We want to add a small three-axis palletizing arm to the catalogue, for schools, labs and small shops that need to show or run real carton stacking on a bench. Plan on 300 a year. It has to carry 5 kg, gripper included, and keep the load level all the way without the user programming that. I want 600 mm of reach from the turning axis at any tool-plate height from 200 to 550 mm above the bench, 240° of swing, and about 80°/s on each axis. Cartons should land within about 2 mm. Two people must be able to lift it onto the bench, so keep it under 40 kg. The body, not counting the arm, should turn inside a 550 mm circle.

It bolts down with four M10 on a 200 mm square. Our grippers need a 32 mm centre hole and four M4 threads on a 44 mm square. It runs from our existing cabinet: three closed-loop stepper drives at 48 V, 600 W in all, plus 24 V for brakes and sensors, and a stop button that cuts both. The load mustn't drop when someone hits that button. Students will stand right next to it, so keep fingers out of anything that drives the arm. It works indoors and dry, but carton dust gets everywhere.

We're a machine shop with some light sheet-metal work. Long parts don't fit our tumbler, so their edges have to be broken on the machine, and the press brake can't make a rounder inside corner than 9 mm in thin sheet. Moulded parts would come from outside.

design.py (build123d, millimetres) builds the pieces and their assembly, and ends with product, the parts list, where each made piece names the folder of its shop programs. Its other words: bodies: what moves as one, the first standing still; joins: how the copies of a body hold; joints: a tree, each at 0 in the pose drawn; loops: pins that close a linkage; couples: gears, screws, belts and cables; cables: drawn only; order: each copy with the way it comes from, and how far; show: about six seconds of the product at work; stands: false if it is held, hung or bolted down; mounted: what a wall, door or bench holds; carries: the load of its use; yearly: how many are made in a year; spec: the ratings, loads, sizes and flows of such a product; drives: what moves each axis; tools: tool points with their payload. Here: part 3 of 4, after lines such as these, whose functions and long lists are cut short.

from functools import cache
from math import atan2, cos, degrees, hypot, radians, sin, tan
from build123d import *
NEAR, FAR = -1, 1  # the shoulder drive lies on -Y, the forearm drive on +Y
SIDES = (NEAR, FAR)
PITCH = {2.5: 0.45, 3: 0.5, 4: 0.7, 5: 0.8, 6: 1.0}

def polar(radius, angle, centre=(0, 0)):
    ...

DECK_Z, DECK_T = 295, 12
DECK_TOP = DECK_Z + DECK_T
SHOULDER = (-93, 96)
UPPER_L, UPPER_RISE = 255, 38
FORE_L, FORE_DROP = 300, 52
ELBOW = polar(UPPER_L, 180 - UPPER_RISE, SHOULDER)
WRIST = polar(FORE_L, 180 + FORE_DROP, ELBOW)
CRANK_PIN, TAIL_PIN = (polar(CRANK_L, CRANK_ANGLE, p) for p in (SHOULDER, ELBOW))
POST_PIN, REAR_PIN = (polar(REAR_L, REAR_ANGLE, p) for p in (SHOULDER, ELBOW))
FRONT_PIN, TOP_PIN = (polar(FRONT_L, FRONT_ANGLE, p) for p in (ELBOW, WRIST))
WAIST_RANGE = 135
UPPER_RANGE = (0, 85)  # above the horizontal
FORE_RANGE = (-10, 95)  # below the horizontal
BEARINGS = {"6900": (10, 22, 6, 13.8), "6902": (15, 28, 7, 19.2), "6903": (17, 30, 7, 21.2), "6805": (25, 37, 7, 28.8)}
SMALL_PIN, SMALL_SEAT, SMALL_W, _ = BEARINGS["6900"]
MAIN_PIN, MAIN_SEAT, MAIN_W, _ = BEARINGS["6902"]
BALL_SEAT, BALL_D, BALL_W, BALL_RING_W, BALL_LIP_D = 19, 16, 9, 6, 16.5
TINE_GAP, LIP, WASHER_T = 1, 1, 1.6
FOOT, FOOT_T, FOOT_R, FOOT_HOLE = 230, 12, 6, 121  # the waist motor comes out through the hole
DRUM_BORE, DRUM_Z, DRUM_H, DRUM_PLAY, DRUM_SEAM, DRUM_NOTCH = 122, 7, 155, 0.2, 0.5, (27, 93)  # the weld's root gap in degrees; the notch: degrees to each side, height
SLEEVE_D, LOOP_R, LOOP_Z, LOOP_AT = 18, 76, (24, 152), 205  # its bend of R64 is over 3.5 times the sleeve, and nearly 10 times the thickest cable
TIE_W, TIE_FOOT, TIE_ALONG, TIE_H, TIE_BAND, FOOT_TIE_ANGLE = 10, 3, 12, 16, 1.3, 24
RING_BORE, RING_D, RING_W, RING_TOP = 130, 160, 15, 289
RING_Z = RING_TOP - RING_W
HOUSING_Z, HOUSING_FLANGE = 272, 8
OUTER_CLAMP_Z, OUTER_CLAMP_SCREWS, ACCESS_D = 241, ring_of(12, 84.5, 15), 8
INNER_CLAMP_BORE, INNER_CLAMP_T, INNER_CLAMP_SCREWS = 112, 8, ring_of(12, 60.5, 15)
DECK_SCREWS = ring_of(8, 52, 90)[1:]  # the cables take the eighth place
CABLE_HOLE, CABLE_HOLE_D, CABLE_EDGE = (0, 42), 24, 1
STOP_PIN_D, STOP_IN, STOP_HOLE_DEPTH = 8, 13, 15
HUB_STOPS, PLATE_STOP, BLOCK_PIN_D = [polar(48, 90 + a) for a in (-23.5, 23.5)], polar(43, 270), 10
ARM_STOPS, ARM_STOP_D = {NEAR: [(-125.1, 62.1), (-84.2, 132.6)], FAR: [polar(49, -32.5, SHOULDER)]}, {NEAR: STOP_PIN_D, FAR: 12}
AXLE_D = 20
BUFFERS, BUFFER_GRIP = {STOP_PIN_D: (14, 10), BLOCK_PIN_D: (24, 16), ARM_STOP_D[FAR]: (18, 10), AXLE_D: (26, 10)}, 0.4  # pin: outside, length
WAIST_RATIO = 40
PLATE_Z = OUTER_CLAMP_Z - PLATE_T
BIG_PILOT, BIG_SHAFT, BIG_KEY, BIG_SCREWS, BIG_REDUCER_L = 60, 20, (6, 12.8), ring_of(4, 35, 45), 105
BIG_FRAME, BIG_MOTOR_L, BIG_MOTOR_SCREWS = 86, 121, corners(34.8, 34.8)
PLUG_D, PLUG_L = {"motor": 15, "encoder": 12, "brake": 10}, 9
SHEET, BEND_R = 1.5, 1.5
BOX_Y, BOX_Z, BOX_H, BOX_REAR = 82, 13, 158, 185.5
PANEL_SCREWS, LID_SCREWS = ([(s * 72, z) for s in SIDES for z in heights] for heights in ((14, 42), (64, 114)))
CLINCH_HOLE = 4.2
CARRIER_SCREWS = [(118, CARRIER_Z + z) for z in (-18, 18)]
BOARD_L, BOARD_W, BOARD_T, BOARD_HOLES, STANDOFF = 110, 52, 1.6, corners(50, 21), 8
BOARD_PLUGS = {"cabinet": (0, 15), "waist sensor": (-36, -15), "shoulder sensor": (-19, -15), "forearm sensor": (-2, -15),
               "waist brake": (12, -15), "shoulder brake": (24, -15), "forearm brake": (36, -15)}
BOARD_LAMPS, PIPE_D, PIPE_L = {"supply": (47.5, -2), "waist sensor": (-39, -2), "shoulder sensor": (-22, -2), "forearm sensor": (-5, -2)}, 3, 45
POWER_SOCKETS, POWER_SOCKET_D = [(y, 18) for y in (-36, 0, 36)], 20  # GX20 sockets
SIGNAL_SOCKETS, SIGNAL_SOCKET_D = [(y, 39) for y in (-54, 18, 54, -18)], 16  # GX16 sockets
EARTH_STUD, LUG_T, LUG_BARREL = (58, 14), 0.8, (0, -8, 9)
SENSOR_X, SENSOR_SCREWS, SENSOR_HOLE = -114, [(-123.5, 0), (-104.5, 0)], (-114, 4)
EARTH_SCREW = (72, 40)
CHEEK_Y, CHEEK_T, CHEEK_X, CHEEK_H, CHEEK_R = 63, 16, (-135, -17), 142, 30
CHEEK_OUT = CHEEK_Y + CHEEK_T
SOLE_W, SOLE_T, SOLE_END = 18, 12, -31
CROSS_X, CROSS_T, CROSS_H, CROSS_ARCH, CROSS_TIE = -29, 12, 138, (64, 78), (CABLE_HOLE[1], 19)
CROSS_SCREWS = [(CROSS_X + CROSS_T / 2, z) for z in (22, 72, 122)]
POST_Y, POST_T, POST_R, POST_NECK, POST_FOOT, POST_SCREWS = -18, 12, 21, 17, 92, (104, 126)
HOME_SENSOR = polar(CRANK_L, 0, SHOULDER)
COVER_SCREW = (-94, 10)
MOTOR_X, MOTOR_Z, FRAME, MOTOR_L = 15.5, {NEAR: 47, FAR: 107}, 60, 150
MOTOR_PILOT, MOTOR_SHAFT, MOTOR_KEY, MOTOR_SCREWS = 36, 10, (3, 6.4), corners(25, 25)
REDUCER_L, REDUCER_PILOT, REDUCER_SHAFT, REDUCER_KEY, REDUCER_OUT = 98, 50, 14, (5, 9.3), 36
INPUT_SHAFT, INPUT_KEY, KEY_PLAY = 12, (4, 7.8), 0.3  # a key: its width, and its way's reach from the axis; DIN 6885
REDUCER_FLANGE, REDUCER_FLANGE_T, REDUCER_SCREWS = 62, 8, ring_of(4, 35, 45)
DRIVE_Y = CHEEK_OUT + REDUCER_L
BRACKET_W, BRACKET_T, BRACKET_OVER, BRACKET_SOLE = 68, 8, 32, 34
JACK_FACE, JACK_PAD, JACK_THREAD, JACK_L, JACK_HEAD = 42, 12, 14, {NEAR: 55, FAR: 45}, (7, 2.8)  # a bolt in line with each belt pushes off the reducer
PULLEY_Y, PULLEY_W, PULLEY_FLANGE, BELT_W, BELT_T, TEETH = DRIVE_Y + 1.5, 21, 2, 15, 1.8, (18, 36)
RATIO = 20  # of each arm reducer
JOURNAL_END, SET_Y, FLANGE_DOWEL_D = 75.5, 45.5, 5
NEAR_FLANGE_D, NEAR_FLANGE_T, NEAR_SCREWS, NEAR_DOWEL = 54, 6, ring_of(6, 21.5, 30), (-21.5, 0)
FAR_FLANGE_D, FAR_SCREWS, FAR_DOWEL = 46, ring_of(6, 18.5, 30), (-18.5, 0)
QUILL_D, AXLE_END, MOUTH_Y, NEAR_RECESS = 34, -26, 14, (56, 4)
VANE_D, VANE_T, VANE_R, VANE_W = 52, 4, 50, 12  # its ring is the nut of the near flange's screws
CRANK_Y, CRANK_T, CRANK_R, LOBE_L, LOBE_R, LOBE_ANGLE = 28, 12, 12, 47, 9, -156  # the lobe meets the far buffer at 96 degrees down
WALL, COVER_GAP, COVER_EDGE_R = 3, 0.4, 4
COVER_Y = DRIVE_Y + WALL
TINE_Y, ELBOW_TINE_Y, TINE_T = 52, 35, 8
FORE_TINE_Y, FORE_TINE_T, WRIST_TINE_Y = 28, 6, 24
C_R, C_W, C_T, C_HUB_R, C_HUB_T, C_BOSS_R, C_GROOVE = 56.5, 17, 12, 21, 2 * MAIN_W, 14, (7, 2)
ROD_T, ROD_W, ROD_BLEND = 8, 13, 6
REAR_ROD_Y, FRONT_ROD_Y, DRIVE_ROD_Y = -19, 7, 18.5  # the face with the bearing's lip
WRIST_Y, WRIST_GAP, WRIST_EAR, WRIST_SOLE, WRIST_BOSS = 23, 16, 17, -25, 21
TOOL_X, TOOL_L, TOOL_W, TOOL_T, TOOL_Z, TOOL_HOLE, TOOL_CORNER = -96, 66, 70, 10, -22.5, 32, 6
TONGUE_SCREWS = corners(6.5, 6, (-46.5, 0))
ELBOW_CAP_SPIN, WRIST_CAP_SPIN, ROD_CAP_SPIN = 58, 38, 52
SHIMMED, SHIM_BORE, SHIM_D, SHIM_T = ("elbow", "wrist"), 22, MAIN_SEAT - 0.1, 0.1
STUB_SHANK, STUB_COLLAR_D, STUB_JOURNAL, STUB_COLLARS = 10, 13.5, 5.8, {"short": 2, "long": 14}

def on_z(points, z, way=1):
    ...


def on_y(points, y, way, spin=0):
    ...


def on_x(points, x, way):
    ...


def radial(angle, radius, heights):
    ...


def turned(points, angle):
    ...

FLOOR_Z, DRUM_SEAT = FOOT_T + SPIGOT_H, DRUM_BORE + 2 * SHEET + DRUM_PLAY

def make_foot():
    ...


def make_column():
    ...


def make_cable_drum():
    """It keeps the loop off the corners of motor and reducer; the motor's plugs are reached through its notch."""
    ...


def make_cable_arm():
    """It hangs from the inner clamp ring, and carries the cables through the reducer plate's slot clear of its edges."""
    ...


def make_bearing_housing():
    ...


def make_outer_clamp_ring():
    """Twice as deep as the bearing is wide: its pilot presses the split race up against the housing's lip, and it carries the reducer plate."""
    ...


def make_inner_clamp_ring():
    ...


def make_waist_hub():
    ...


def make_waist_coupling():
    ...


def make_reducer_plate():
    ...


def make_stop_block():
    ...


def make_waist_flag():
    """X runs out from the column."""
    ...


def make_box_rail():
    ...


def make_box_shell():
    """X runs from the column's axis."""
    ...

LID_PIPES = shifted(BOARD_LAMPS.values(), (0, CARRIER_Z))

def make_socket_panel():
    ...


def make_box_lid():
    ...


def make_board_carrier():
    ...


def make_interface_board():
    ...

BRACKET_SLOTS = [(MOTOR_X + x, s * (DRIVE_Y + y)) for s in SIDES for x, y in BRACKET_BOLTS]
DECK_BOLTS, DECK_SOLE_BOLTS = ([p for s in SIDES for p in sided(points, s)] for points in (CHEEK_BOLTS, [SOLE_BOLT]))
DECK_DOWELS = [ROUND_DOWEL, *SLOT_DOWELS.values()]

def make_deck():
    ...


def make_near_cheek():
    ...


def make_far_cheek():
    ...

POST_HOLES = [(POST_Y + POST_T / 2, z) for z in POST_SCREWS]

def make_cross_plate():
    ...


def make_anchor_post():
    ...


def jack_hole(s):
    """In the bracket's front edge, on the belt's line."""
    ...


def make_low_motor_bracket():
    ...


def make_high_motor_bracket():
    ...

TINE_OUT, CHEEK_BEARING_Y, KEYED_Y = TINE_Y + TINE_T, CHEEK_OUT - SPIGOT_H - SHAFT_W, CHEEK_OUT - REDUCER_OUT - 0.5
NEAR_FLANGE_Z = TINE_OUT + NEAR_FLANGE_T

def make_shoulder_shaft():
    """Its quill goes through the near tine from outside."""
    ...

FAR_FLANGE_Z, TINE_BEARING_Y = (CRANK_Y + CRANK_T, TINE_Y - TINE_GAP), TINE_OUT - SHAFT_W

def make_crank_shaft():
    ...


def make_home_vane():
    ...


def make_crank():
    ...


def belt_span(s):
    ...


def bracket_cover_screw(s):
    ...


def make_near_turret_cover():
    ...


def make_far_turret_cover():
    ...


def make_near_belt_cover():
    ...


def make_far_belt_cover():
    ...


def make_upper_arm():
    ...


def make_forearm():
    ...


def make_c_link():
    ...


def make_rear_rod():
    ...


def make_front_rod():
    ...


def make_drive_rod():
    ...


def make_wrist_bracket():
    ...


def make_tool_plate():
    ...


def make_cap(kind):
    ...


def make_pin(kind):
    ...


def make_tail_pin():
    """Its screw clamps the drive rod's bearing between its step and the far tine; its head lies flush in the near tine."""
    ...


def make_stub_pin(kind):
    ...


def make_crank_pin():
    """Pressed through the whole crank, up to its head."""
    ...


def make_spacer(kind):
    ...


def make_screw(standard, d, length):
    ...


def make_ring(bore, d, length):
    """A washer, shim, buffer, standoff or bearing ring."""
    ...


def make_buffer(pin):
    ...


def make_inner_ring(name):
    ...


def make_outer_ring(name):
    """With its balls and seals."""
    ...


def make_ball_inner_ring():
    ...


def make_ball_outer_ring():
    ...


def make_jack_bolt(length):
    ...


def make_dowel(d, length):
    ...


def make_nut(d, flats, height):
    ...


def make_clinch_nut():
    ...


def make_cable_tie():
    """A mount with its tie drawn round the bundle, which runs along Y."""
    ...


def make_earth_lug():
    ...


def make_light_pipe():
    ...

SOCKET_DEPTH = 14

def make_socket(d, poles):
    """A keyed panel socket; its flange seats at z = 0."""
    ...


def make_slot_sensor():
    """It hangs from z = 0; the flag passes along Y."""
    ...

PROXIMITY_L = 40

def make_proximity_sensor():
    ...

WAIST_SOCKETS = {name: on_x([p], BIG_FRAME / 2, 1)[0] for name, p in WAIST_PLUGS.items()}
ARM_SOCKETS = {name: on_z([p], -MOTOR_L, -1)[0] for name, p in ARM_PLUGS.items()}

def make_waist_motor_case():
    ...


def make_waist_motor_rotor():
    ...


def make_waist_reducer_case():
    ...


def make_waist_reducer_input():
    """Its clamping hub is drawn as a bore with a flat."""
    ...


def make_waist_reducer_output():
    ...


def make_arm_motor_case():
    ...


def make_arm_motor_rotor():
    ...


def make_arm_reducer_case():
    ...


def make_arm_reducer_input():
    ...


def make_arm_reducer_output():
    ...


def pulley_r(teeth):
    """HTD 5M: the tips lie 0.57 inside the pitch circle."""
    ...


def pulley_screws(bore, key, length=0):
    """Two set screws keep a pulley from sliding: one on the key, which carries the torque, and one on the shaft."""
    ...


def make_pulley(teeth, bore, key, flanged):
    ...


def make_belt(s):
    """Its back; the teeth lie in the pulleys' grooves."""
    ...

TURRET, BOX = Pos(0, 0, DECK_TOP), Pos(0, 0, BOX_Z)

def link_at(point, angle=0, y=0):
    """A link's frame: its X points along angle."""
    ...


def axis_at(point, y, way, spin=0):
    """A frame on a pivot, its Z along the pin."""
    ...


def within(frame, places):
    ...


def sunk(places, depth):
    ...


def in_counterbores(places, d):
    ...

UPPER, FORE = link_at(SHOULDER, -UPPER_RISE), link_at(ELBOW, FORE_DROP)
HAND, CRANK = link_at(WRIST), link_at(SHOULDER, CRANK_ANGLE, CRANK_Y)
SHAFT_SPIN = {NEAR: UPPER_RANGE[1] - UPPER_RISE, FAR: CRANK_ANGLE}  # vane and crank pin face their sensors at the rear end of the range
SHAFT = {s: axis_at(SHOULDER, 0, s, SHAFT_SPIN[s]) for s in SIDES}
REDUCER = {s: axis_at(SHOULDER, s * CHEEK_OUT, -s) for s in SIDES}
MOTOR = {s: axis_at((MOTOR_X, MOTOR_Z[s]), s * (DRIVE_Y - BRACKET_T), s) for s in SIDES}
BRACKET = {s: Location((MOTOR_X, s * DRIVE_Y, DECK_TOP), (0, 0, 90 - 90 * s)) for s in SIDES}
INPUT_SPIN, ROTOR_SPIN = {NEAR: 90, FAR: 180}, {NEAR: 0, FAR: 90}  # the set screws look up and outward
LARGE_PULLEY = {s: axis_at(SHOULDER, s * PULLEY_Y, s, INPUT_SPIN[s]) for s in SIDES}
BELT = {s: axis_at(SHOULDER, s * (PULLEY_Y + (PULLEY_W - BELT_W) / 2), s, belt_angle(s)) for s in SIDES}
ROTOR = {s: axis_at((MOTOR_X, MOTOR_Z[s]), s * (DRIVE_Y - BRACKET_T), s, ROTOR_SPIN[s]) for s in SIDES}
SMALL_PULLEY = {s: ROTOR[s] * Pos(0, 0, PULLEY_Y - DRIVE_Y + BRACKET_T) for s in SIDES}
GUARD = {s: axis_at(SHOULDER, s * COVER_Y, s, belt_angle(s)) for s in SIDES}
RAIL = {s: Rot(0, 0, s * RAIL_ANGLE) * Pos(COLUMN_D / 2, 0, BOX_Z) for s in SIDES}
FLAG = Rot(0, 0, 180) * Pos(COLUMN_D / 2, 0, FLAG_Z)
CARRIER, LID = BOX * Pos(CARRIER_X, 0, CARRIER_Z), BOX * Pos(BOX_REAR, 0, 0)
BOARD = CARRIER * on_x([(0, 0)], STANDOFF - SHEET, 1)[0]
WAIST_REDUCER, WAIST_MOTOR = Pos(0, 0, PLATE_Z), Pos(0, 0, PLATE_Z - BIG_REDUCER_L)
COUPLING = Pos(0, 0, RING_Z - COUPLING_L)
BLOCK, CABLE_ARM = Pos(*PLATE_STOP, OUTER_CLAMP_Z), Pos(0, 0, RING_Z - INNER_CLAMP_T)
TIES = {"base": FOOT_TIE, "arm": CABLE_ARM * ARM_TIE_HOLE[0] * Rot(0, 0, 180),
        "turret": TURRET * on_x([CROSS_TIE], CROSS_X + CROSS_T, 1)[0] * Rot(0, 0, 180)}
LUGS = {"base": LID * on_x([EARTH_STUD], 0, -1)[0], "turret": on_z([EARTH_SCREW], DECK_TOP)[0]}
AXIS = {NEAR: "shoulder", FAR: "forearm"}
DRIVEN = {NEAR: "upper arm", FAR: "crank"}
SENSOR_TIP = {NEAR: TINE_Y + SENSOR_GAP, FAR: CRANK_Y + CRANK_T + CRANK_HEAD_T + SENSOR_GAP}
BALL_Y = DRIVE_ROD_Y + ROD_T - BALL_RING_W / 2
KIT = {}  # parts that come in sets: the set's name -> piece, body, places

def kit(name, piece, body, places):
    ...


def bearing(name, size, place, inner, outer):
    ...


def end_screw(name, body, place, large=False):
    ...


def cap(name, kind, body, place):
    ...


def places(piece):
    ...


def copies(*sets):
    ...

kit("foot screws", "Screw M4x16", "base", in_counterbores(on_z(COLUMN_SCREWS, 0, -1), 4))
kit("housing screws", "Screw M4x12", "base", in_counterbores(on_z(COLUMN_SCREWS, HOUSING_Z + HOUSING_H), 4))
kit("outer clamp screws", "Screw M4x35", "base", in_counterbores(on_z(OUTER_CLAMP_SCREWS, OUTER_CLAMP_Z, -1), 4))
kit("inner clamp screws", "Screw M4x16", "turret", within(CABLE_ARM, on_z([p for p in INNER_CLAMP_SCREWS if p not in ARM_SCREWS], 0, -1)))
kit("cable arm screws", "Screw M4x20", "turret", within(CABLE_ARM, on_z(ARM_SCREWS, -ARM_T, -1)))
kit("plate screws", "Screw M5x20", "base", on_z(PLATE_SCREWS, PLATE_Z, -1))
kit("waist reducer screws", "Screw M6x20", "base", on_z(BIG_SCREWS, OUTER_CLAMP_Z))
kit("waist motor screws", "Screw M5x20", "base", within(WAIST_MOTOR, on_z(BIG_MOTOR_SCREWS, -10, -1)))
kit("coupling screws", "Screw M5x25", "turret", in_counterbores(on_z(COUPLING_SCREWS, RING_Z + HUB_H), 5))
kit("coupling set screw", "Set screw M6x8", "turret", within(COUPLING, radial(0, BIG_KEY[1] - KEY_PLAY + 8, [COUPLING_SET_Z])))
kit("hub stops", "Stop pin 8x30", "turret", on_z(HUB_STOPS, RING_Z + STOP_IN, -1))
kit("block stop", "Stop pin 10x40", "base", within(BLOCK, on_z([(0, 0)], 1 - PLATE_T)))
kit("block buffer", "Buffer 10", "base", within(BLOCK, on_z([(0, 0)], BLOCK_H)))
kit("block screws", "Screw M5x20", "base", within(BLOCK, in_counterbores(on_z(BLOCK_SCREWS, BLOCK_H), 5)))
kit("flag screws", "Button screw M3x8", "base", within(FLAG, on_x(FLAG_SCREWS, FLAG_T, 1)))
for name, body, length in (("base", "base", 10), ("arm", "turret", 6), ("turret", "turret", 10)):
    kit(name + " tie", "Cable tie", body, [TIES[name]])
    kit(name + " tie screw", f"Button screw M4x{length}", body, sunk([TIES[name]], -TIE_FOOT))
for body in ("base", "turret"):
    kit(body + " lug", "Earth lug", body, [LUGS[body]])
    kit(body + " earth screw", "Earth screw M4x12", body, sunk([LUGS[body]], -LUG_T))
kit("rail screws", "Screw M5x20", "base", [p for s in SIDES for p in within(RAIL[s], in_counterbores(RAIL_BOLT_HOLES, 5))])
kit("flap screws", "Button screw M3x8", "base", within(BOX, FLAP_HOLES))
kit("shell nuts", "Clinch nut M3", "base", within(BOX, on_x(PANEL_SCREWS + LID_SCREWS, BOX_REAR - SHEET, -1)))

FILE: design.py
kit("carrier nuts", "Clinch nut M3", "base", [BOX * p for s in SIDES for p in on_y(CARRIER_SCREWS, s * (BOX_Y - 2 * SHEET), -s)])
kit("carrier screws", "Button screw M3x6", "base", [BOX * p for s in SIDES for p in on_y(CARRIER_SCREWS, s * BOX_Y, s)])
kit("standoffs", "Standoff M3x8", "base", within(CARRIER, on_x(BOARD_HOLES, -SHEET, 1)))
kit("board screws", "Button screw M3x6", "base", within(BOARD, on_z(BOARD_HOLES, BOARD_T)))
kit("lid screws", "Button screw M3x6", "base", within(LID, on_x(LID_SCREWS, SHEET, 1)))
kit("light pipes", "Light pipe", "base", within(LID, on_x(LID_PIPES, SHEET, 1)))
kit("pipe retainers", "Pipe retainer", "base", within(LID, on_x(LID_PIPES, 0, -1)))
kit("panel screws", "Button screw M3x6", "base", within(LID, on_x(PANEL_SCREWS, SHEET, 1)))
kit("motor sockets", "Motor socket", "base", within(LID, on_x(POWER_SOCKETS, SHEET, 1)))
kit("encoder sockets", "Encoder socket", "base", within(LID, on_x(SIGNAL_SOCKETS[:3], SHEET, 1)))
kit("signal socket", "Signal socket", "base", within(LID, on_x(SIGNAL_SOCKETS[3:], SHEET, 1)))
kit("large socket nuts", "Socket nut M20", "base", within(LID, on_x(POWER_SOCKETS, 0, -1)))
kit("small socket nuts", "Socket nut M16", "base", within(LID, on_x(SIGNAL_SOCKETS, 0, -1)))
kit("earth nut", "Nut M4", "base", within(LID, on_x([EARTH_STUD], SHEET, 1)))

# Turret
kit("deck screws", "Screw M6x16", "turret", in_counterbores(on_z(DECK_SCREWS, DECK_TOP), 6))
kit("sensor screws", "Button screw M3x8", "turret", on_z(SENSOR_SCREWS, DECK_Z - 3, -1))
kit("cheek dowels", "Dowel 6x20", "turret", on_z(DECK_DOWELS, DECK_Z))
kit("cheek bolts", "Screw M6x16", "turret", in_counterbores(on_z(DECK_BOLTS, DECK_Z, -1), 6))
kit("sole bolts", "Screw M6x20", "turret", on_z(DECK_SOLE_BOLTS, DECK_TOP + SOLE_T))
kit("post screws", "Screw M5x16", "turret", within(TURRET, in_counterbores(on_x(POST_HOLES, CROSS_X + CROSS_T, 1), 5)))
kit("bracket bolts", "Screw M5x16", "turret", in_counterbores(on_z(BRACKET_SLOTS, DECK_Z, -1), 5))
kit("near stops", "Stop pin 8x26", "turret", within(TURRET, on_y(ARM_STOPS[NEAR], -CHEEK_OUT, FAR)))
kit("near buffers", "Buffer 8", "turret", within(TURRET, on_y(ARM_STOPS[NEAR], -CHEEK_Y, FAR)))
kit("far stop", "Stop pin 12x50", "turret", within(TURRET, on_y(ARM_STOPS[FAR], CHEEK_OUT, NEAR)))
kit("far buffer", "Buffer 12", "turret", within(TURRET, on_y(ARM_STOPS[FAR], CRANK_Y + CRANK_T - 0.5, NEAR)))
kit("axle buffer", "Buffer 20", "crank", [axis_at(SHOULDER, CRANK_Y - 0.5, NEAR)])
kit("tine screws", "Countersunk screw M4x20", "upper arm", within(SHAFT[NEAR], on_z(NEAR_SCREWS, NEAR_FLANGE_Z)))
kit("tine dowel", "Dowel 5x18", "upper arm", within(SHAFT[NEAR], on_z([NEAR_DOWEL], NEAR_FLANGE_Z, -1)))
kit("crank screws", "Screw M4x16", "crank", within(CRANK, in_counterbores(on_y(FAR_SCREWS, 0, -1), 4)))
kit("crank dowel", "Dowel 5x18", "crank", within(SHAFT[FAR], on_z([FAR_DOWEL], FAR_FLANGE_Z[1] - 2, -1)))
kit("shoulder set screw", "Set screw M4x8", "upper arm", within(SHAFT[NEAR], radial(0, REDUCER_KEY[1] - KEY_PLAY + 8, [SET_Y])))
kit("forearm set screw", "Set screw M6x12", "crank", within(SHAFT[FAR], radial(0, REDUCER_KEY[1] - KEY_PLAY + 12, [SET_Y])))
bearing("tine bearing", "6805", axis_at(SHOULDER, TINE_BEARING_Y, FAR), "crank", "upper arm")
bearing("mouth bearing", "6903", axis_at(SHOULDER, MOUTH_Y, NEAR), "crank", "upper arm")
bearing("end bearing", "6902", axis_at(SHOULDER, AXLE_END + MAIN_W, NEAR), "crank", "upper arm")
for s, name in AXIS.items():
    bearing(name + " cheek bearing", "6805", axis_at(SHOULDER, s * CHEEK_BEARING_Y, s), DRIVEN[s], "turret")
    kit(name + " reducer screws", "Screw M5x20", "turret", within(REDUCER[s], on_z(REDUCER_SCREWS, -REDUCER_FLANGE_T, -1)))
    kit(name + " cross screws", "Screw M5x20", "turret", within(TURRET, in_counterbores(on_y(CROSS_SCREWS, s * CHEEK_OUT, s), 5)))
    kit(name + " motor screws", "Countersunk screw M4x16", "turret", within(MOTOR[s], on_z(MOTOR_SCREWS, BRACKET_T)))
    kit(name + " sensor", "Home sensor", "turret", [axis_at(HOME_SENSOR, s * SENSOR_TIP[s], s)])
    kit(name + " sensor nut", "Sensor nut", "turret", [axis_at(HOME_SENSOR, s * CHEEK_OUT, s)])
    kit(name + " large set screws", "Set screw M4x12", name + " input", within(LARGE_PULLEY[s], pulley_screws(INPUT_SHAFT, INPUT_KEY, 12)))
    kit(name + " small set screws", "Set screw M4x5", name + " rotor", within(SMALL_PULLEY[s], pulley_screws(MOTOR_SHAFT, MOTOR_KEY, 5)))
    kit(name + " jack", f"Jack bolt M4x{JACK_L[s]}", "turret", sunk([BRACKET[s] * jack_hole(s) * Rot(0, 0, 90)], JACK_FACE + FRAME / 2 + JACK_HEAD[1] - belt_span(s)))
    kit(name + " jack nut", "Nut M4", "turret", [BRACKET[s] * jack_hole(s) * Rot(0, 0, 90)])
    kit(name + " cover screws", "Button screw M4x10", "turret", within(TURRET, on_y([COVER_SCREW], s * (CHEEK_OUT + WALL), s) + on_y([bracket_cover_screw(s)], s * COVER_Y, s)))

# Elbow, wrist and the rods' pivots
for s, side in ((NEAR, "near"), (FAR, "far")):
    kit(f"{side} elbow spacer", "Elbow spacer", "forearm", [axis_at(ELBOW, s * (FORE_TINE_Y + FORE_TINE_T), -s)])
    for name, point, y, size, inner, outer, kind, spin in (
            ("elbow", ELBOW, ELBOW_TINE_Y, "6902", "forearm", "upper arm", "elbow", ELBOW_CAP_SPIN - UPPER_RISE),
            ("wrist", WRIST, WRIST_TINE_Y, "6902", "wrist", "forearm", "wrist", WRIST_CAP_SPIN + FORE_DROP),
            ("top", TOP_PIN, WRIST_GAP, "6900", "front rod", "wrist", "rod", 0)):
        width = BEARINGS[size][2]
        bearing(f"{side} {name} bearing", size, axis_at(point, s * y, s), inner, outer)
        end_screw(f"{side} {name}", inner, axis_at(point, s * (y + width), s), size == "6902")
        cap(f"{side} {name}", kind, outer, axis_at(point, s * (y + width + LIP), s, spin))
end_screw("tail", "forearm", axis_at(TAIL_PIN, FORE_TINE_Y + FORE_TINE_T, FAR), large=True)
for k in range(2):
    bearing(f"link bearing {k}", "6902", axis_at(ELBOW, (k + 1) * MAIN_W - C_HUB_T / 2, NEAR), "forearm", "C-link")
kit("elbow buffer", "Buffer 20", "forearm", [axis_at(ELBOW, FORE_TINE_Y - 0.5, NEAR)])
for name, point, y, way, inner, outer, spin in (
        ("post", POST_PIN, REAR_ROD_Y, NEAR, "turret", "rear rod", ROD_CAP_SPIN - UPPER_RISE),
        ("rear", REAR_PIN, REAR_ROD_Y, NEAR, "C-link", "rear rod", ROD_CAP_SPIN - UPPER_RISE),
        ("front", FRONT_PIN, FRONT_ROD_Y, FAR, "C-link", "front rod", ROD_CAP_SPIN + FORE_DROP)):
    kind = "long" if name == "rear" else "short"
    kit(name + " stub", kind.capitalize() + " stub pin", inner, [axis_at(point, y + way * (LIP - STUB_COLLARS[kind]), way)])
    bearing(name + " bearing", "6900", axis_at(point, y + way * LIP, way), inner, outer)
    end_screw(name, inner, axis_at(point, y + way * (LIP + SMALL_W), way))
    cap(name, "rod", outer, axis_at(point, y + way * ROD_T, way, spin))
for name, point, inner in (("crank", CRANK_PIN, "crank"), ("tail", TAIL_PIN, "forearm")):
    bearing(name + " bearing", "GE10", axis_at(point, BALL_Y, FAR), inner, "drive rod")
end_screw("crank", "crank", axis_at(CRANK_PIN, CRANK_Y - BALL_W, NEAR))
kit("tongue screws", "Countersunk screw M4x12", "wrist", within(HAND, on_z(TONGUE_SCREWS, WRIST_SOLE, -1)))

if __name__ == "__main__":
    assembly = Compound(children=[
        Location() * make_foot(),  # Foot-1
        Pos(0, 0, FOOT_T) * make_column(),  # Column-1

        Pos(0, 0, DRUM_Z) * make_cable_drum(),  # Cable drum-1
        CABLE_ARM * make_cable_arm(),  # Cable arm-1
        Pos(0, 0, HOUSING_Z) * make_bearing_housing(),  # Bearing housing-1
        Pos(0, 0, RING_Z) * make_ring(RING_BORE, 144.9, RING_W),  # Waist bearing inner ring-1
        Pos(0, 0, RING_Z) * make_ring(145, RING_D, RING_W),  # Waist bearing outer ring-1
        Pos(0, 0, OUTER_CLAMP_Z) * make_outer_clamp_ring(),  # Outer clamp ring-1
        Pos(0, 0, RING_Z - INNER_CLAMP_T) * make_inner_clamp_ring(),  # Inner clamp ring-1
        Pos(0, 0, RING_Z) * make_waist_hub(),  # Waist hub-1
        COUPLING * make_waist_coupling(),  # Waist coupling-1
        Pos(0, 0, PLATE_Z) * make_reducer_plate(),  # Reducer plate-1
        BLOCK * make_stop_block(),  # Stop block-1
        WAIST_REDUCER * make_waist_reducer_case(),  # Waist reducer case-1
        WAIST_REDUCER * make_waist_reducer_input(),  # Waist reducer input-1
        WAIST_REDUCER * make_waist_reducer_output(),  # Waist reducer output-1
        WAIST_MOTOR * make_waist_motor_case(),  # Waist motor case-1
        WAIST_MOTOR * make_waist_motor_rotor(),  # Waist motor rotor-1
        FLAG * make_waist_flag(),  # Waist flag-1
        *[RAIL[s] * make_box_rail() for s in SIDES],  # Box rail
        BOX * make_box_shell(),  # Box shell-1
        LID * make_socket_panel(),  # Socket panel-1
        LID * make_box_lid(),  # Box lid-1
        CARRIER * make_board_carrier(),  # Board carrier-1
        BOARD * make_interface_board(),  # Interface board-1
        Pos(0, 0, DECK_Z) * make_deck(),  # Deck-1
        Pos(SENSOR_X, 0, DECK_Z) * make_slot_sensor(),  # Waist sensor-1
        TURRET * make_near_cheek(),  # Near cheek-1
        TURRET * make_far_cheek(),  # Far cheek-1
        TURRET * Pos(CROSS_X, 0, 0) * make_cross_plate(),  # Cross plate-1
        link_at(POST_PIN, y=POST_Y) * make_anchor_post(),  # Anchor post-1
        BRACKET[NEAR] * make_low_motor_bracket(),  # Low motor bracket-1
        BRACKET[FAR] * make_high_motor_bracket(),  # High motor bracket-1
        *[MOTOR[s] * make_arm_motor_case() for s in SIDES],  # Arm motor case
        *[ROTOR[s] * make_arm_motor_rotor() for s in SIDES],  # Arm motor rotor
        *[REDUCER[s] * make_arm_reducer_case() for s in SIDES],  # Arm reducer case
        *[axis_at(SHOULDER, s * CHEEK_OUT, -s, INPUT_SPIN[s]) * make_arm_reducer_input() for s in SIDES],  # Arm reducer input
        *[axis_at(SHOULDER, s * CHEEK_OUT, -s, SHAFT_SPIN[s]) * make_arm_reducer_output() for s in SIDES],  # Arm reducer output
        *[SMALL_PULLEY[s] * make_pulley(TEETH[0], MOTOR_SHAFT, MOTOR_KEY, flanged=True) for s in SIDES],  # Motor pulley
        *[LARGE_PULLEY[s] * make_pulley(TEETH[1], INPUT_SHAFT, INPUT_KEY, flanged=False) for s in SIDES],  # Reducer pulley
        BELT[NEAR] * make_belt(NEAR),  # Shoulder belt-1
        BELT[FAR] * make_belt(FAR),  # Forearm belt-1
        SHAFT[NEAR] * make_shoulder_shaft(),  # Shoulder shaft-1
        SHAFT[NEAR] * Pos(0, 0, TINE_Y - VANE_T) * make_home_vane(),  # Home vane-1
        SHAFT[FAR] * make_crank_shaft(),  # Crank shaft-1
        axis_at(SHOULDER, TINE_OUT, FAR) * make_spacer("shoulder"),  # Shoulder spacer-1
        axis_at(CRANK_PIN, CRANK_Y, NEAR) * make_crank_pin(),  # Crank pin-1
        CRANK * make_crank(),  # Crank-1
        TURRET * make_near_turret_cover(),  # Near turret cover-1
        TURRET * make_far_turret_cover(),  # Far turret cover-1
        GUARD[NEAR] * make_near_belt_cover(),  # Near belt cover-1
        GUARD[FAR] * make_far_belt_cover(),  # Far belt cover-1
        UPPER * make_upper_arm(),  # Upper arm-1
        FORE * make_forearm(),  # Forearm-1
        link_at(ELBOW) * make_c_link(),  # C-link-1
        link_at(POST_PIN, -UPPER_RISE, REAR_ROD_Y) * make_rear_rod(),  # Rear rod-1
        link_at(FRONT_PIN, FORE_DROP, FRONT_ROD_Y) * make_front_rod(),  # Front rod-1
        link_at(CRANK_PIN, -UPPER_RISE, DRIVE_ROD_Y) * make_drive_rod(),  # Drive rod-1
        HAND * make_wrist_bracket(),  # Wrist bracket-1
        HAND * Pos(0, 0, TOOL_Z) * make_tool_plate(),  # Tool plate-1
        axis_at(ELBOW, 0, FAR) * make_pin("elbow"),  # Elbow pin-1
        axis_at(WRIST, 0, FAR) * make_pin("wrist"),  # Wrist pin-1
        axis_at(TOP_PIN, 0, FAR) * make_pin("top"),  # Top pin-1
        axis_at(TAIL_PIN, 0, FAR) * make_tail_pin(),  # Tail pin-1
        axis_at(TOP_PIN, FRONT_ROD_Y, FAR) * make_spacer("top"),  # Top spacer-1
        *[p * make_spacer("elbow") for p in places("Elbow spacer")],  # Elbow spacer
        *[p * make_stub_pin("short") for p in places("Short stub pin")],  # Short stub pin
        *[p * make_stub_pin("long") for p in places("Long stub pin")],  # Long stub pin
        *[p * make_cap("elbow") for p in places("Elbow cap")],  # Elbow cap
        *[p * make_cap("wrist") for p in places("Wrist cap")],  # Wrist cap
        *[p * make_cap("rod") for p in places("Rod cap")],  # Rod cap
        *[p * make_inner_ring("6805") for p in places("Bearing 6805 inner ring")],  # Bearing 6805 inner ring
        *[p * make_outer_ring("6805") for p in places("Bearing 6805 outer ring")],  # Bearing 6805 outer ring
        *[p * make_inner_ring("6900") for p in places("Bearing 6900 inner ring")],  # Bearing 6900 inner ring
        *[p * make_outer_ring("6900") for p in places("Bearing 6900 outer ring")],  # Bearing 6900 outer ring
        *[p * make_inner_ring("6902") for p in places("Bearing 6902 inner ring")],  # Bearing 6902 inner ring
        *[p * make_outer_ring("6902") for p in places("Bearing 6902 outer ring")],  # Bearing 6902 outer ring
        *[p * make_inner_ring("6903") for p in places("Bearing 6903 inner ring")],  # Bearing 6903 inner ring
        *[p * make_outer_ring("6903") for p in places("Bearing 6903 outer ring")],  # Bearing 6903 outer ring
        *[p * make_ball_inner_ring() for p in places("Bearing GE10 inner ring")],  # Bearing GE10 inner ring
        *[p * make_ball_outer_ring() for p in places("Bearing GE10 outer ring")],  # Bearing GE10 outer ring
        *[p * make_buffer(BLOCK_PIN_D) for p in places("Buffer 10")],  # Buffer 10
        *[p * make_buffer(ARM_STOP_D[FAR]) for p in places("Buffer 12")],  # Buffer 12
        *[p * make_buffer(AXLE_D) for p in places("Buffer 20")],  # Buffer 20
        *[p * make_buffer(STOP_PIN_D) for p in places("Buffer 8")],  # Buffer 8
        *[p * make_screw("ISO7380", 3, 6) for p in places("Button screw M3x6")],  # Button screw M3x6
        *[p * make_screw("ISO7380", 3, 8) for p in places("Button screw M3x8")],  # Button screw M3x8
        *[p * make_screw("ISO7380", 4, 10) for p in places("Button screw M4x10")],  # Button screw M4x10
        *[p * make_screw("ISO7380", 4, 6) for p in places("Button screw M4x6")],  # Button screw M4x6
        *[p * make_screw("ISO7380", 6, 10) for p in places("Button screw M6x10")],  # Button screw M6x10
        *[p * make_cable_tie() for p in places("Cable tie")],  # Cable tie
        *[p * make_clinch_nut() for p in places("Clinch nut M3")],  # Clinch nut M3
        *[p * make_screw("ISO10642", 4, 12) for p in places("Countersunk screw M4x12")],  # Countersunk screw M4x12
        *[p * make_screw("ISO10642", 4, 16) for p in places("Countersunk screw M4x16")],  # Countersunk screw M4x16
        *[p * make_screw("ISO10642", 4, 20) for p in places("Countersunk screw M4x20")],  # Countersunk screw M4x20
        *[p * make_dowel(5, 18) for p in places("Dowel 5x18")],  # Dowel 5x18
        *[p * make_dowel(6, 20) for p in places("Dowel 6x20")],  # Dowel 6x20
        *[p * make_earth_lug() for p in places("Earth lug")],  # Earth lug
        *[p * make_screw("ISO7380", 4, 12) for p in places("Earth screw M4x12")],  # Earth screw M4x12
        *[p * make_socket(SIGNAL_SOCKET_D, 6) for p in places("Encoder socket")],  # Encoder socket
        *[p * make_proximity_sensor() for p in places("Home sensor")],  # Home sensor
        *[p * make_jack_bolt(45) for p in places("Jack bolt M4x45")],  # Jack bolt M4x45
        *[p * make_jack_bolt(55) for p in places("Jack bolt M4x55")],  # Jack bolt M4x55
        *[p * make_ring(6.4, 18, WASHER_T) for p in places("Large washer M6")],  # Large washer M6
        *[p * make_light_pipe() for p in places("Light pipe")],  # Light pipe
        *[p * make_socket(POWER_SOCKET_D, 4) for p in places("Motor socket")],  # Motor socket
        *[p * make_nut(4, 7, 3.2) for p in places("Nut M4")],  # Nut M4
        *[p * make_ring(PIPE_D - BUFFER_GRIP, 2 * PIPE_D, 3) for p in places("Pipe retainer")],  # Pipe retainer
        *[p * make_screw("ISO4762", 2.5, 8) for p in places("Screw M2.5x8")],  # Screw M2.5x8
        *[p * make_screw("ISO4762", 4, 12) for p in places("Screw M4x12")],  # Screw M4x12
        *[p * make_screw("ISO4762", 4, 16) for p in places("Screw M4x16")],  # Screw M4x16
        *[p * make_screw("ISO4762", 4, 20) for p in places("Screw M4x20")],  # Screw M4x20
        *[p * make_screw("ISO4762", 4, 35) for p in places("Screw M4x35")],  # Screw M4x35
        *[p * make_screw("ISO4762", 5, 16) for p in places("Screw M5x16")],  # Screw M5x16
        *[p * make_screw("ISO4762", 5, 20) for p in places("Screw M5x20")],  # Screw M5x20
        *[p * make_screw("ISO4762", 5, 25) for p in places("Screw M5x25")],  # Screw M5x25
        *[p * make_screw("ISO4762", 6, 16) for p in places("Screw M6x16")],  # Screw M6x16
        *[p * make_screw("ISO4762", 6, 20) for p in places("Screw M6x20")],  # Screw M6x20
        *[p * make_nut(8, 13, 4) for p in places("Sensor nut")],  # Sensor nut
        *[p * make_screw("ISO4026", 4, 12) for p in places("Set screw M4x12")],  # Set screw M4x12
        *[p * make_screw("ISO4026", 4, 5) for p in places("Set screw M4x5")],  # Set screw M4x5
        *[p * make_screw("ISO4026", 4, 8) for p in places("Set screw M4x8")],  # Set screw M4x8
        *[p * make_screw("ISO4026", 6, 12) for p in places("Set screw M6x12")],  # Set screw M6x12
        *[p * make_screw("ISO4026", 6, 8) for p in places("Set screw M6x8")],  # Set screw M6x8
        *[p * make_ring(SHIM_BORE, SHIM_D, SHIM_T) for p in places("Shim 22x28")],  # Shim 22x28
        *[p * make_socket(SIGNAL_SOCKET_D, 8) for p in places("Signal socket")],  # Signal socket
        *[p * make_nut(SIGNAL_SOCKET_D, 19, 3) for p in places("Socket nut M16")],  # Socket nut M16
        *[p * make_nut(POWER_SOCKET_D, 23, 3) for p in places("Socket nut M20")],  # Socket nut M20
        *[p * make_ring(3, CLINCH_HOLE, STANDOFF) for p in places("Standoff M3x8")],  # Standoff M3x8
        *[p * make_dowel(10, 40) for p in places("Stop pin 10x40")],  # Stop pin 10x40
        *[p * make_dowel(12, 50) for p in places("Stop pin 12x50")],  # Stop pin 12x50
        *[p * make_dowel(8, 26) for p in places("Stop pin 8x26")],  # Stop pin 8x26
        *[p * make_dowel(8, 30) for p in places("Stop pin 8x30")],  # Stop pin 8x30
        *[p * make_ring(6.4, 12, WASHER_T) for p in places("Washer M6")],  # Washer M6
    ])


# ---------------------------------------------------------------- the product
def thread(d, start, end, male=False, pitch=None):
    return {"male": male, "d": d, "pitch": pitch or PITCH[d], "from": list(start), "to": list(end)}


def holes_z(points, d, z0, z1):
    return [thread(d, (*p, z0), (*p, z1)) for p in points]


def pulley_threads(teeth, bore, key):
    root, z = pulley_r(teeth) - 2.2, PULLEY_W / 2
    return [thread(4, (key[1], 0, z), (root, 0, z)), thread(4, (0, bore / 2, z), (0, root, z))]


def made(names, material, finish):
    return {n: {"folder": n.lower().replace(" ", "_").replace("-", "_"), "material": material, "finish": finish} for n in names}


def unit(name, finish, **parts):
    return {piece.replace("_", " "): {"bought": name, "finish": finish, "material": "steel", "grams": grams} for piece, grams in parts.items()}


ALUMINIUM, GREY, DARK, BLACK, SMOKE = "aluminium 6061-T6", "#78787a anodised aluminium", "#58585a anodised aluminium", "#1d1d1f anodised aluminium", "#17171d smoked plastic"
pieces = {
    **made(["Upper arm", "Forearm", "Wrist bracket", "Tool plate"], ALUMINIUM, GREY),
    **made(["Foot", "Column", "Bearing housing", "Box rail"], ALUMINIUM, DARK),
    **made(["Outer clamp ring", "Waist hub", "Reducer plate", "Stop block", "Deck", "Near cheek", "Far cheek", "Cross plate", "Anchor post",
            "Low motor bracket", "High motor bracket", "Crank", "C-link", "Rear rod", "Front rod", "Elbow cap", "Wrist cap", "Rod cap"], ALUMINIUM, BLACK),
    **made(["Drive rod"], "aluminium 7075-T6", BLACK),  # the elbow's buffers bear on its side
    **made(["Waist coupling", "Shoulder shaft", "Crank shaft", "Crank pin", "Elbow pin", "Wrist pin", "Top pin", "Short stub pin", "Long stub pin"], "alloy steel 42CrMo4", "blackened steel"),
    **made(["Tail pin"], "alloy steel 42CrMo4", "nickel"),
    **made(["Elbow spacer", "Top spacer", "Shoulder spacer"], "free-cutting steel 11SMnPb30", "blackened steel"),
    **made(["Box shell", "Socket panel", "Box lid", "Board carrier"], "steel DC01", "#505052 paint"),
    **made(["Home vane", "Cable arm", "Inner clamp ring"], "mild steel S235", "blackened steel"),
    **made(["Cable drum"], "aluminium 5052-H32", "aluminium"),
    **made(["Waist flag"], "stainless steel 304", "stainless steel"),
    **made(["Near turret cover", "Far turret cover", "Near belt cover", "Far belt cover"], "PC", SMOKE),
    **made(["Interface board"], "FR4", "green plastic"),
    **unit("crossed-roller bearing RB13015 UU, 130 x 160 x 15", "steel", Waist_bearing_inner_ring=340, Waist_bearing_outer_ring=380),
    **unit("closed-loop stepper motor, frame 86, 3 N m, 48 V 5 A, with 1000-line encoder and 24 V 2 N m brake", "black paint", Waist_motor_case=2650, Waist_motor_rotor=120),
    **unit("planetary reducer PLE80, 40:1, 110 N m, 5 arcmin", "steel", Waist_reducer_case=2340, Waist_reducer_input=150, Waist_reducer_output=210),
    **unit("closed-loop stepper motor, frame 60, 3 N m, 48 V 5 A, with 1000-line encoder and 24 V 2 N m brake", "black paint", Arm_motor_case=1835, Arm_motor_rotor=65),
    **unit("planetary reducer PLF60, square flange, with input shaft, 20:1, 44 N m, 5 arcmin", "blackened steel", Arm_reducer_case=1040, Arm_reducer_input=65, Arm_reducer_output=95),
    **unit("spherical plain bearing GE10C, PTFE-lined, 10 x 19 x 9", "steel", Bearing_GE10_inner_ring=7, Bearing_GE10_outer_ring=5),
    "Motor pulley": {"bought": "timing pulley HTD 18-5M-15, hubless, 21 wide, with flanges, bore 10 with a 3 mm keyway", "finish": BLACK, "material": "aluminium", "grams": 28,
                     "threads": pulley_threads(TEETH[0], MOTOR_SHAFT, MOTOR_KEY)},
    "Reducer pulley": {"bought": "timing pulley HTD 36-5M-15, hubless, 21 wide, without flanges, bore 12 with a 4 mm keyway", "finish": BLACK, "material": "aluminium", "grams": 124,
                       "threads": pulley_threads(TEETH[1], INPUT_SHAFT, INPUT_KEY)},
    "Shoulder belt": {"bought": "timing belt HTD 375-5M-15", "finish": "black rubber", "material": "rubber", "grams": 22},
    "Forearm belt": {"bought": "timing belt HTD 355-5M-15", "finish": "black rubber", "material": "rubber", "grams": 21},
    "Waist sensor": {"bought": "slot photo sensor, 5 mm slot, 24 V 15 mA, NPN", "finish": "light grey plastic", "material": "PBT", "grams": 10},
    "Home sensor": {"bought": "inductive proximity sensor M8 x 40, 2 mm, 24 V 10 mA, NPN", "finish": "nickel", "material": "brass", "grams": 15,
                    "threads": [thread(8, (0, 0, 0.5), (0, 0, PROXIMITY_L), True, 1)]},
    **{f"Stop pin {d}x{length}": {"bought": f"hardened dowel pin ISO 8734 {d} x {length}", "finish": "blackened steel", "material": "hardened steel 100Cr6", "grams": grams}
       for d, length, grams in ((8, 26, 10), (8, 30, 12), (10, 40, 24), (12, 50, 44))},
    **{f"Buffer {d}": {"bought": f"urethane buffer sleeve for a pin of {d}, {outside} x {length}", "finish": "black rubber", "material": "rubber",
                       "grams": round((outside**2 - d**2) * length / 1000, 1)} for d, (outside, length) in BUFFERS.items()},
    "Cable tie": {"bought": "screw-fixed cable tie mount with a 4.8 mm tie", "finish": "black plastic", "material": "PA6", "grams": 2},
    "Earth lug": {"bought": "angled ring terminal M4, 1.5 mm2", "finish": "tin", "material": "copper", "grams": 1},
    "Light pipe": {"bought": "panel light pipe 3 x 45", "finish": "clear", "material": "PC", "grams": 0.4},
    "Pipe retainer": {"bought": "push-on rubber retainer for a 3 mm light pipe", "finish": "black rubber", "material": "rubber", "grams": 0.1},
    "Large washer M6": {"bought": "washer DIN 9021 6.4 x 18 x 1.6", "finish": "zinc steel", "material": "steel", "grams": 2.8},
    "Shim 22x28": {"bought": "shim ring DIN 988 22 x 28, 0.1 to 0.5 thick, picked at assembly", "finish": "steel", "material": "steel", "grams": 0.2},
    **{name: {"bought": f"panel socket GX{d}, {poles} poles, {amps} A", "finish": "nickel", "material": "zinc", "grams": d,
              "threads": [thread(d, (0, 0, 0), (0, 0, -8), True, 1)]}
       for name, d, poles, amps in (("Motor socket", 20, 4, 10), ("Encoder socket", 16, 6, 4), ("Signal socket", 16, 8, 4))},
    **{f"Socket nut M{d}": {"bought": f"panel nut M{d} x 1", "finish": "nickel", "material": "brass", "grams": 3, "threads": [thread(d, (0, 0, 0), (0, 0, 3), pitch=1)]}
       for d in (POWER_SOCKET_D, SIGNAL_SOCKET_D)},
    **{f"Bearing {size} {ring} ring": {"bought": f"BEARING {size}"} for size in BEARINGS for ring in ("inner", "outer")},
    **{name: {"bought": standard} for name, standard in (("Washer M6", "ISO7089 M6"), ("Nut M4", "ISO4032 M4"), ("Sensor nut", "ISO4035 M8x1"), ("Clinch nut M3", "CLINCH M3"),
                                                         ("Standoff M3x8", "STANDOFF M3x8"), ("Earth screw M4x12", "ISO7380 M4x12"))},
}
STANDARDS = {"Screw": "ISO4762", "Button screw": "ISO7380", "Countersunk screw": "ISO10642", "Set screw": "ISO4026", "Dowel": "ISO2338", "Jack bolt": "ISO4017"}
for piece, _, _ in KIT.values():
    kind, _, size = piece.rpartition(" ")
    if kind in STANDARDS:
        pieces[piece] = {"bought": f"{STANDARDS[kind]} {size}", "finish": "steel" if piece == "Button screw M6x10" or kind == "Dowel" else "blackened steel"}
pieces["Waist reducer case"]["threads"] = holes_z(BIG_SCREWS, 6, 0, -13) + holes_z(BIG_MOTOR_SCREWS, 5, -BIG_REDUCER_L, 13 - BIG_REDUCER_L)
pieces["Arm motor case"]["threads"] = holes_z(MOTOR_SCREWS, 4, 0, -10)


def first(*names):
    return [n + "-1" for n in names]


bodies = {
    "base": [],
    "waist rotor": first("Waist motor rotor", "Waist reducer input"),
    "turret": first("Waist bearing inner ring", "Inner clamp ring", "Cable arm", "Waist hub", "Waist coupling", "Waist reducer output", "Deck", "Waist sensor", "Near cheek", "Far cheek",
                    "Cross plate", "Anchor post", "Low motor bracket", "High motor bracket", "Shoulder belt", "Forearm belt", "Near turret cover", "Far turret cover",
                    "Near belt cover", "Far belt cover") + [f"{n}-{k}" for n in ("Arm motor case", "Arm reducer case") for k in (1, 2)],
    "shoulder rotor": first("Arm motor rotor", "Motor pulley"),
    "shoulder input": first("Arm reducer input", "Reducer pulley"),
    "forearm rotor": ["Arm motor rotor-2", "Motor pulley-2"],
    "forearm input": ["Arm reducer input-2", "Reducer pulley-2"],
    "upper arm": first("Upper arm", "Shoulder shaft", "Home vane", "Arm reducer output"),
    "crank": first("Crank", "Crank pin", "Crank shaft", "Shoulder spacer") + ["Arm reducer output-2"],
    "forearm": first("Forearm", "Elbow pin", "Tail pin"),
    "drive rod": first("Drive rod"),
    "C-link": first("C-link"),
    "rear rod": first("Rear rod"),
    "front rod": first("Front rod", "Top pin", "Top spacer"),
    "wrist": first("Wrist bracket", "Tool plate", "Wrist pin"),
}
for name, (_, body, _) in KIT.items():
    if body != "base":
        bodies[body] += copies(name)


def joined(how, *pairs):
    return [[copy, host, how] for name, host in pairs for copy in copies(name)]


joins = [
    *joined("press", ("hub stops", "Waist hub-1"), ("block stop", "Stop block-1"), ("cheek dowels", "Deck-1"), ("near stops", "Near cheek-1"), ("far stop", "Far cheek-1"),
            ("post stub", "Anchor post-1"), ("rear stub", "C-link-1"), ("front stub", "C-link-1"), ("near elbow spacer", "Forearm-1"), ("far elbow spacer", "Forearm-1"),
            ("tine dowel", "Shoulder shaft-1"), ("shoulder cheek bearing inner", "Shoulder shaft-1"), ("axle buffer", "Crank shaft-1"), ("elbow buffer", "Elbow spacer-2"),
            *[(name, "Crank shaft-1") for name in ("crank dowel", "tine bearing inner", "mouth bearing inner", "end bearing inner")],
            ("link bearing 0 outer", "C-link-1"), ("link bearing 1 outer", "C-link-1"), ("crank bearing outer", "Drive rod-1"), ("tail bearing outer", "Drive rod-1")),
    ["Crank pin-1", "Crank-1", "press"], ["Top spacer-1", "Front rod-1", "press"],
    ["Cable drum-1", "Foot-1", "glue"], *joined("glue", ("forearm cheek bearing inner", "Crank shaft-1")),  # retaining compound
    *[[f"{side} belt cover-1", f"{side} turret cover-1", "glue"] for side in ("Near", "Far")],  # bonded over the lip
    *joined("press", ("shell nuts", "Box shell-1"), ("carrier nuts", "Board carrier-1"), ("standoffs", "Board carrier-1")),  # self-clinching
    *[[retainer, pipe, "press"] for retainer, pipe in zip(copies("pipe retainers"), copies("light pipes"))],
    *[[buffer, pin, "press"] for buffer, pin in zip(copies("block buffer", "near buffers", "far buffer"), copies("block stop", "near stops", "far stop"))],
]


def point_of(p, y=0):
    return [p[0], y, DECK_TOP + p[1]]


def hinge(name, on, moves, p, y=0, **more):
    return {"name": name, "type": "hinge", "on": on, "moves": moves, "at": point_of(p, y), "axis": [0, 1, 0], **more}


joints = [
    {"name": "waist", "type": "hinge", "on": "base", "moves": "turret", "at": [0, 0, RING_Z + RING_W / 2], "axis": [0, 0, 1], "range": [-WAIST_RANGE, WAIST_RANGE]},
    {"name": "waist rotor", "type": "hinge", "on": "base", "moves": "waist rotor", "at": [0, 0, PLATE_Z - BIG_REDUCER_L], "axis": [0, 0, 1]},
    # homing turns shoulder and forearm back together, so that the elbow keeps its angle, until either sensor answers, and then the other axis alone
    # the controller also keeps the angle inside the elbow between 40 and 150 degrees, short of its buffers; the two ranges stand here apart
    hinge("shoulder", "turret", "upper arm", SHOULDER, range=[a - UPPER_RISE for a in UPPER_RANGE]),
    hinge("forearm", "turret", "crank", SHOULDER, CHEEK_Y, range=[FORE_DROP - a for a in reversed(FORE_RANGE)]),
    *[hinge(f"{name} input", "turret", f"{name} input", SHOULDER, s * DRIVE_Y) for s, name in AXIS.items()],
    *[hinge(f"{name} rotor", "turret", f"{name} rotor", (MOTOR_X, MOTOR_Z[s]), s * (DRIVE_Y - BRACKET_T)) for s, name in AXIS.items()],
    hinge("elbow", "upper arm", "forearm", ELBOW),
    hinge("crank pin", "crank", "drive rod", CRANK_PIN, BALL_Y),
    hinge("link pivot", "forearm", "C-link", ELBOW),
    hinge("post pin", "turret", "rear rod", POST_PIN, REAR_ROD_Y - ROD_T / 2),
    hinge("wrist", "forearm", "wrist", WRIST),
    hinge("front pin", "C-link", "front rod", FRONT_PIN, FRONT_ROD_Y + ROD_T / 2),
]
loops = [{"between": pair, "at": point_of(p, y), "axis": [0, 1, 0]} for pair, p, y in (
    (["drive rod", "forearm"], TAIL_PIN, BALL_Y), (["rear rod", "C-link"], REAR_PIN, REAR_ROD_Y - ROD_T / 2), (["front rod", "wrist"], TOP_PIN, 0))]
couples = [{"follows": "waist rotor", "drive": "waist", "ratio": WAIST_RATIO, "between": first("Waist reducer input", "Waist reducer output"), "unit": True}]
for k, name in enumerate(AXIS.values(), 1):
    couples += [{"follows": f"{name} input", "drive": name, "ratio": RATIO, "between": [f"Arm reducer input-{k}", f"Arm reducer output-{k}"], "unit": True},
                {"follows": f"{name} rotor", "drive": f"{name} input", "between": [f"Motor pulley-{k}", f"Reducer pulley-{k}"], "belt": f"{name.capitalize()} belt-1"}]

# Supply, from the cabinet, whose two-channel stop button cuts the 48 V and the brakes' 24 V, so that all three brakes close:
#   48 V, 12.5 A: three fused closed-loop drivers of 8 A peak, each through a motor socket (10 A) and 4 x 1 mm2 to its motor (5 A)
#   5 V, 0.1 A each, from the drivers: the encoders, each through an encoder socket and three shielded pairs
#   24 V, 2.5 A: through the signal socket to the interface board and its 1.5 A fuse; from there 2 x 0.25 mm2 to each of the three brakes (0.3 A,
#     switched by an output of the cabinet) and 3 x 0.14 mm2 to each home sensor (10 or 15 mA, to an input of the cabinet)
#   earth: from the socket panel's stud, which bonds box and column, to the deck
# The turret's leads are of drag-chain grade and unplug at both ends; they run through the arm's tie, and are changed from the deck and the hatch
# The sensors' plugs are left undrawn
X, Y, Z = Vector(1, 0, 0), Vector(0, 1, 0), Vector(0, 0, 1)

def round_column(body, radius, angle, z, out, along, up):
    """A point of a way inside the column, and its heading: outward, round and up."""
    return body, Vector(*polar(radius, angle), z), Vector(*turned([(out, along)], angle)[0], up).normalized()


# The loop's lower run lies still on the foot, its upper run turns with the arm, and its bend rolls half as far, never as far as the hatch;
# it is drawn at mid-travel
ARM_RING = (TIES["arm"] * Pos(0, TIE_ALONG, TIE_H)).position
BEND_AT = LOOP_AT + degrees((LOOP_Z[1] - LOOP_Z[0]) / 2 / LOOP_R)
LOOP = [round_column("base", LOOP_R, FOOT_TIE_ANGLE, FLOOR_Z + TIE_H, 0, 1, 0),
        *[round_column("base", LOOP_R, LOOP_AT - 36 * k, LOOP_Z[0], 0, 1, 0) for k in range(4, -1, -1)],
        round_column("base", LOOP_R, BEND_AT, sum(LOOP_Z) / 2, 0, 0, 1), round_column("base", LOOP_R, LOOP_AT, LOOP_Z[1], 0, -1, 0),
        round_column("turret", LOOP_R, 150, LOOP_Z[1], 0, -1, 0), round_column("turret", 75, 120, 163, -0.2, -1, 0.5),
        round_column("turret", 61, 96, 188, -0.5, -0.5, 1), ("turret", ARM_RING, Z)]
TURRET_WAY = [("base", Vector(124, -6, 48), Vector(-0.9, 0.44, 0).normalized()), ("base", Vector(92, 9, 45), Vector(-0.83, 0.5, -0.25).normalized()), *LOOP,
              round_column("turret", ARM_RING.Y - 0.5, 90, OUTER_CLAMP_Z - 3, -0.15, 0, 1), round_column("turret", CABLE_HOLE[1], 90, RING_Z - 2, 0, 0, 1),
              round_column("turret", CABLE_HOLE[1], 90, DECK_TOP - 6, 0, 0, 1),
              ("turret", Vector(CROSS_X + CROSS_T + TIE_H, CROSS_TIE[0], DECK_TOP + CROSS_TIE[1] - TIE_ALONG + 2), Z)]


def lane(way, across, above):
    """A cable's own place in the bundle, all along a way."""
    side, points = Z.cross(way[0][2]), []
    for body, point, heading in way:
        side = (side - heading * side.dot(heading)).normalized()
        points.append((body, point + side * across + heading.cross(side) * above, heading))
    return points


def cable(d, finish, points):
    return {"d": d, "finish": finish, "through": [[body, [round(v, 2) for v in point], [round(v, 3) for v in heading]] for body, point, heading in points]}


def from_socket(p):
    return [("base", (BOX_REAR + SHEET - SOCKET_DEPTH, p[0], BOX_Z + p[1]), -X)]


def on_board(name):
    return (BOARD * Pos(*BOARD_PLUGS[name], BOARD_T)).position


def from_board(name):
    p = on_board(name)
    aside = Y * (TURRET_WAY[0][1].Y - p.Y)
    return [("base", p, X), ("base", p + X * 8, X), ("base", p + X * 26 - Z * 18 + aside * 0.3, aside / 50 - Z), ("base", p + X * 7 - Z * 36 + aside * 0.8, aside / 90 - X)]


def on_lug(body):
    return (LUGS[body] * Pos(*LUG_BARREL)).position


def in_turret(*points):
    return [("turret", Vector(p) + Z * DECK_TOP, heading) for p, heading in points]


def to_waist_motor(name, *way):
    return [*[("base", p, heading) for p, heading in way], ("base", (WAIST_MOTOR * WAIST_SOCKETS[name] * Pos(0, 0, PLUG_L)).position, -X)]


def to_arm_motor(s, name):
    """The forearm motor's leads pass under it and turn back."""
    end = (MOTOR[s] * ARM_SOCKETS[name] * Pos(0, 0, PLUG_L)).position
    turn = [("turret", end + Y * 4 - Z * 46 - X * 5, Z * 0.4 - Y), ("turret", end - Y * 21 - Z * 21, Z)] if s == FAR else []
    return [*turn, ("turret", end, Y * s)]


SENSOR_END = {s: (HOME_SENSOR[0], s * (SENSOR_TIP[s] + PROXIMITY_L), HOME_SENSOR[1]) for s in SIDES}
POWER, SIGNAL = "black rubber", "grey rubber"
cables = [
    cable(SLEEVE_D, "black plastic", LOOP),  # the loop's braided sleeve
    cable(6.5, POWER, from_socket(POWER_SOCKETS[0]) + to_waist_motor("motor", ((112, -28, 50), Z * 0.4 - X))),
    cable(5, SIGNAL, from_socket(SIGNAL_SOCKETS[0]) + to_waist_motor("encoder", ((112, -36, 44), Y * 0.3 - X), ((84, -25, 37), Y * 0.4 - X - Z * 0.5))),
    cable(4, POWER, from_board("waist brake") + to_waist_motor("brake", ((112, -17, 54), -X))),
    cable(6.5, POWER, from_socket(POWER_SOCKETS[1]) + lane(TURRET_WAY, 3.3, -1) + to_arm_motor(NEAR, "motor")),
    cable(6.5, POWER, from_socket(POWER_SOCKETS[2]) + lane(TURRET_WAY, -3.3, -1) + to_arm_motor(FAR, "motor")),
    cable(5, SIGNAL, from_socket(SIGNAL_SOCKETS[1]) + lane(TURRET_WAY, 0, 6) + to_arm_motor(NEAR, "encoder")),
    cable(5, SIGNAL, from_socket(SIGNAL_SOCKETS[2]) + lane(TURRET_WAY, 0, -6) + to_arm_motor(FAR, "encoder")),
    cable(4, POWER, from_board("shoulder brake") + lane(TURRET_WAY, 4.4, 4.9) + to_arm_motor(NEAR, "brake")),
    cable(4, POWER, from_board("forearm brake") + lane(TURRET_WAY, -4.4, 4.9) + to_arm_motor(FAR, "brake")),
    cable(3, SIGNAL, from_board("shoulder sensor") + lane(TURRET_WAY, 4.1, -5.7) + in_turret(
        ((-6, 6, 60), Z - Y * 0.3), ((-6, -20, 83), -Y), ((-6, -90, 83), -Y), ((-22, -114, 85), Z * 0.3 - X), ((-37, -112, 92), Z * 0.4 - X + Y * 0.4), (SENSOR_END[NEAR], Y))),
    cable(3, SIGNAL, from_board("forearm sensor") + lane(TURRET_WAY, -4.1, -5.7) + in_turret(
        ((-6, 72, 40), Y + Z * 0.6), ((-19, 102, 70), Z), ((-19.5, 102, 80), Z), ((-35, 102, 96), -X), (SENSOR_END[FAR], -Y))),
    cable(3, SIGNAL, from_board("waist sensor") + lane(TURRET_WAY, 6.8, 2.3) + in_turret(
        ((-2, 26, 34), -X * 0.5 - Y + Z * 0.3), ((-30, 12, 32), -X - Z * 0.3), ((-100, SENSOR_HOLE[1], 14), -X), ((*SENSOR_HOLE, 0), -Z), ((*SENSOR_HOLE, -DECK_T), -Z))),
    cable(2.5, "#7fae2a rubber", [("base", on_lug("base"), -X)] + lane(TURRET_WAY, -6.8, 2.3) + in_turret(
        ((22, 40, 30), X), ((EARTH_SCREW[0] - 16, 33, 27), X - Z * 0.2)) + [("turret", on_lug("turret"), -Z)]),  # earth
    cable(5, SIGNAL, from_socket(SIGNAL_SOCKETS[3]) + [("base", (152, 4, 55), Y), ("base", (166, 30, 78), Z + X * 0.3), ("base", (163, 15, 103), Z * 0.4 - Y - X * 0.6),
                                                       ("base", on_board("cabinet"), -X)]),  # 24 V, brakes and sensors
]


def put(names, way=None, travel=40):
    step = {"put": [n if n[0] == "@" or n[-1].isdigit() else n + "-1" for n in ([names] if isinstance(names, str) else names)]}
    if isinstance(way, list):
        return {**step, "path": [list(move) for move in way]}
    return {**step, "from": list(way), "travel": travel} if way else step


def fit(*sets, way=1, travel=30):
    """One step for each set and direction: its parts go in along their own axes."""
    steps = []
    for name in sets:
        by_way = {}
        for copy, place in zip(copies(name), KIT[name][2]):
            by_way.setdefault(tuple(round(way * v, 4) + 0.0 for v in Plane(place).z_dir), []).append(copy)
        steps += [{"put": names, "from": list(direction), "travel": travel} for direction, names in by_way.items()]
    return steps


def fit_bearing(name, travel=30):
    return put(copies(name + " inner", name + " outer"), Plane(KIT[name + " inner"][2][0]).z_dir, travel)


def close_pivot(name):
    return fit(*[f"{name} {part}" for part in ("washer", "screw", "shim", "cap", "cap screws") if f"{name} {part}" in KIT])


def group(name, *steps):
    return {"group": name, "steps": list(steps)}
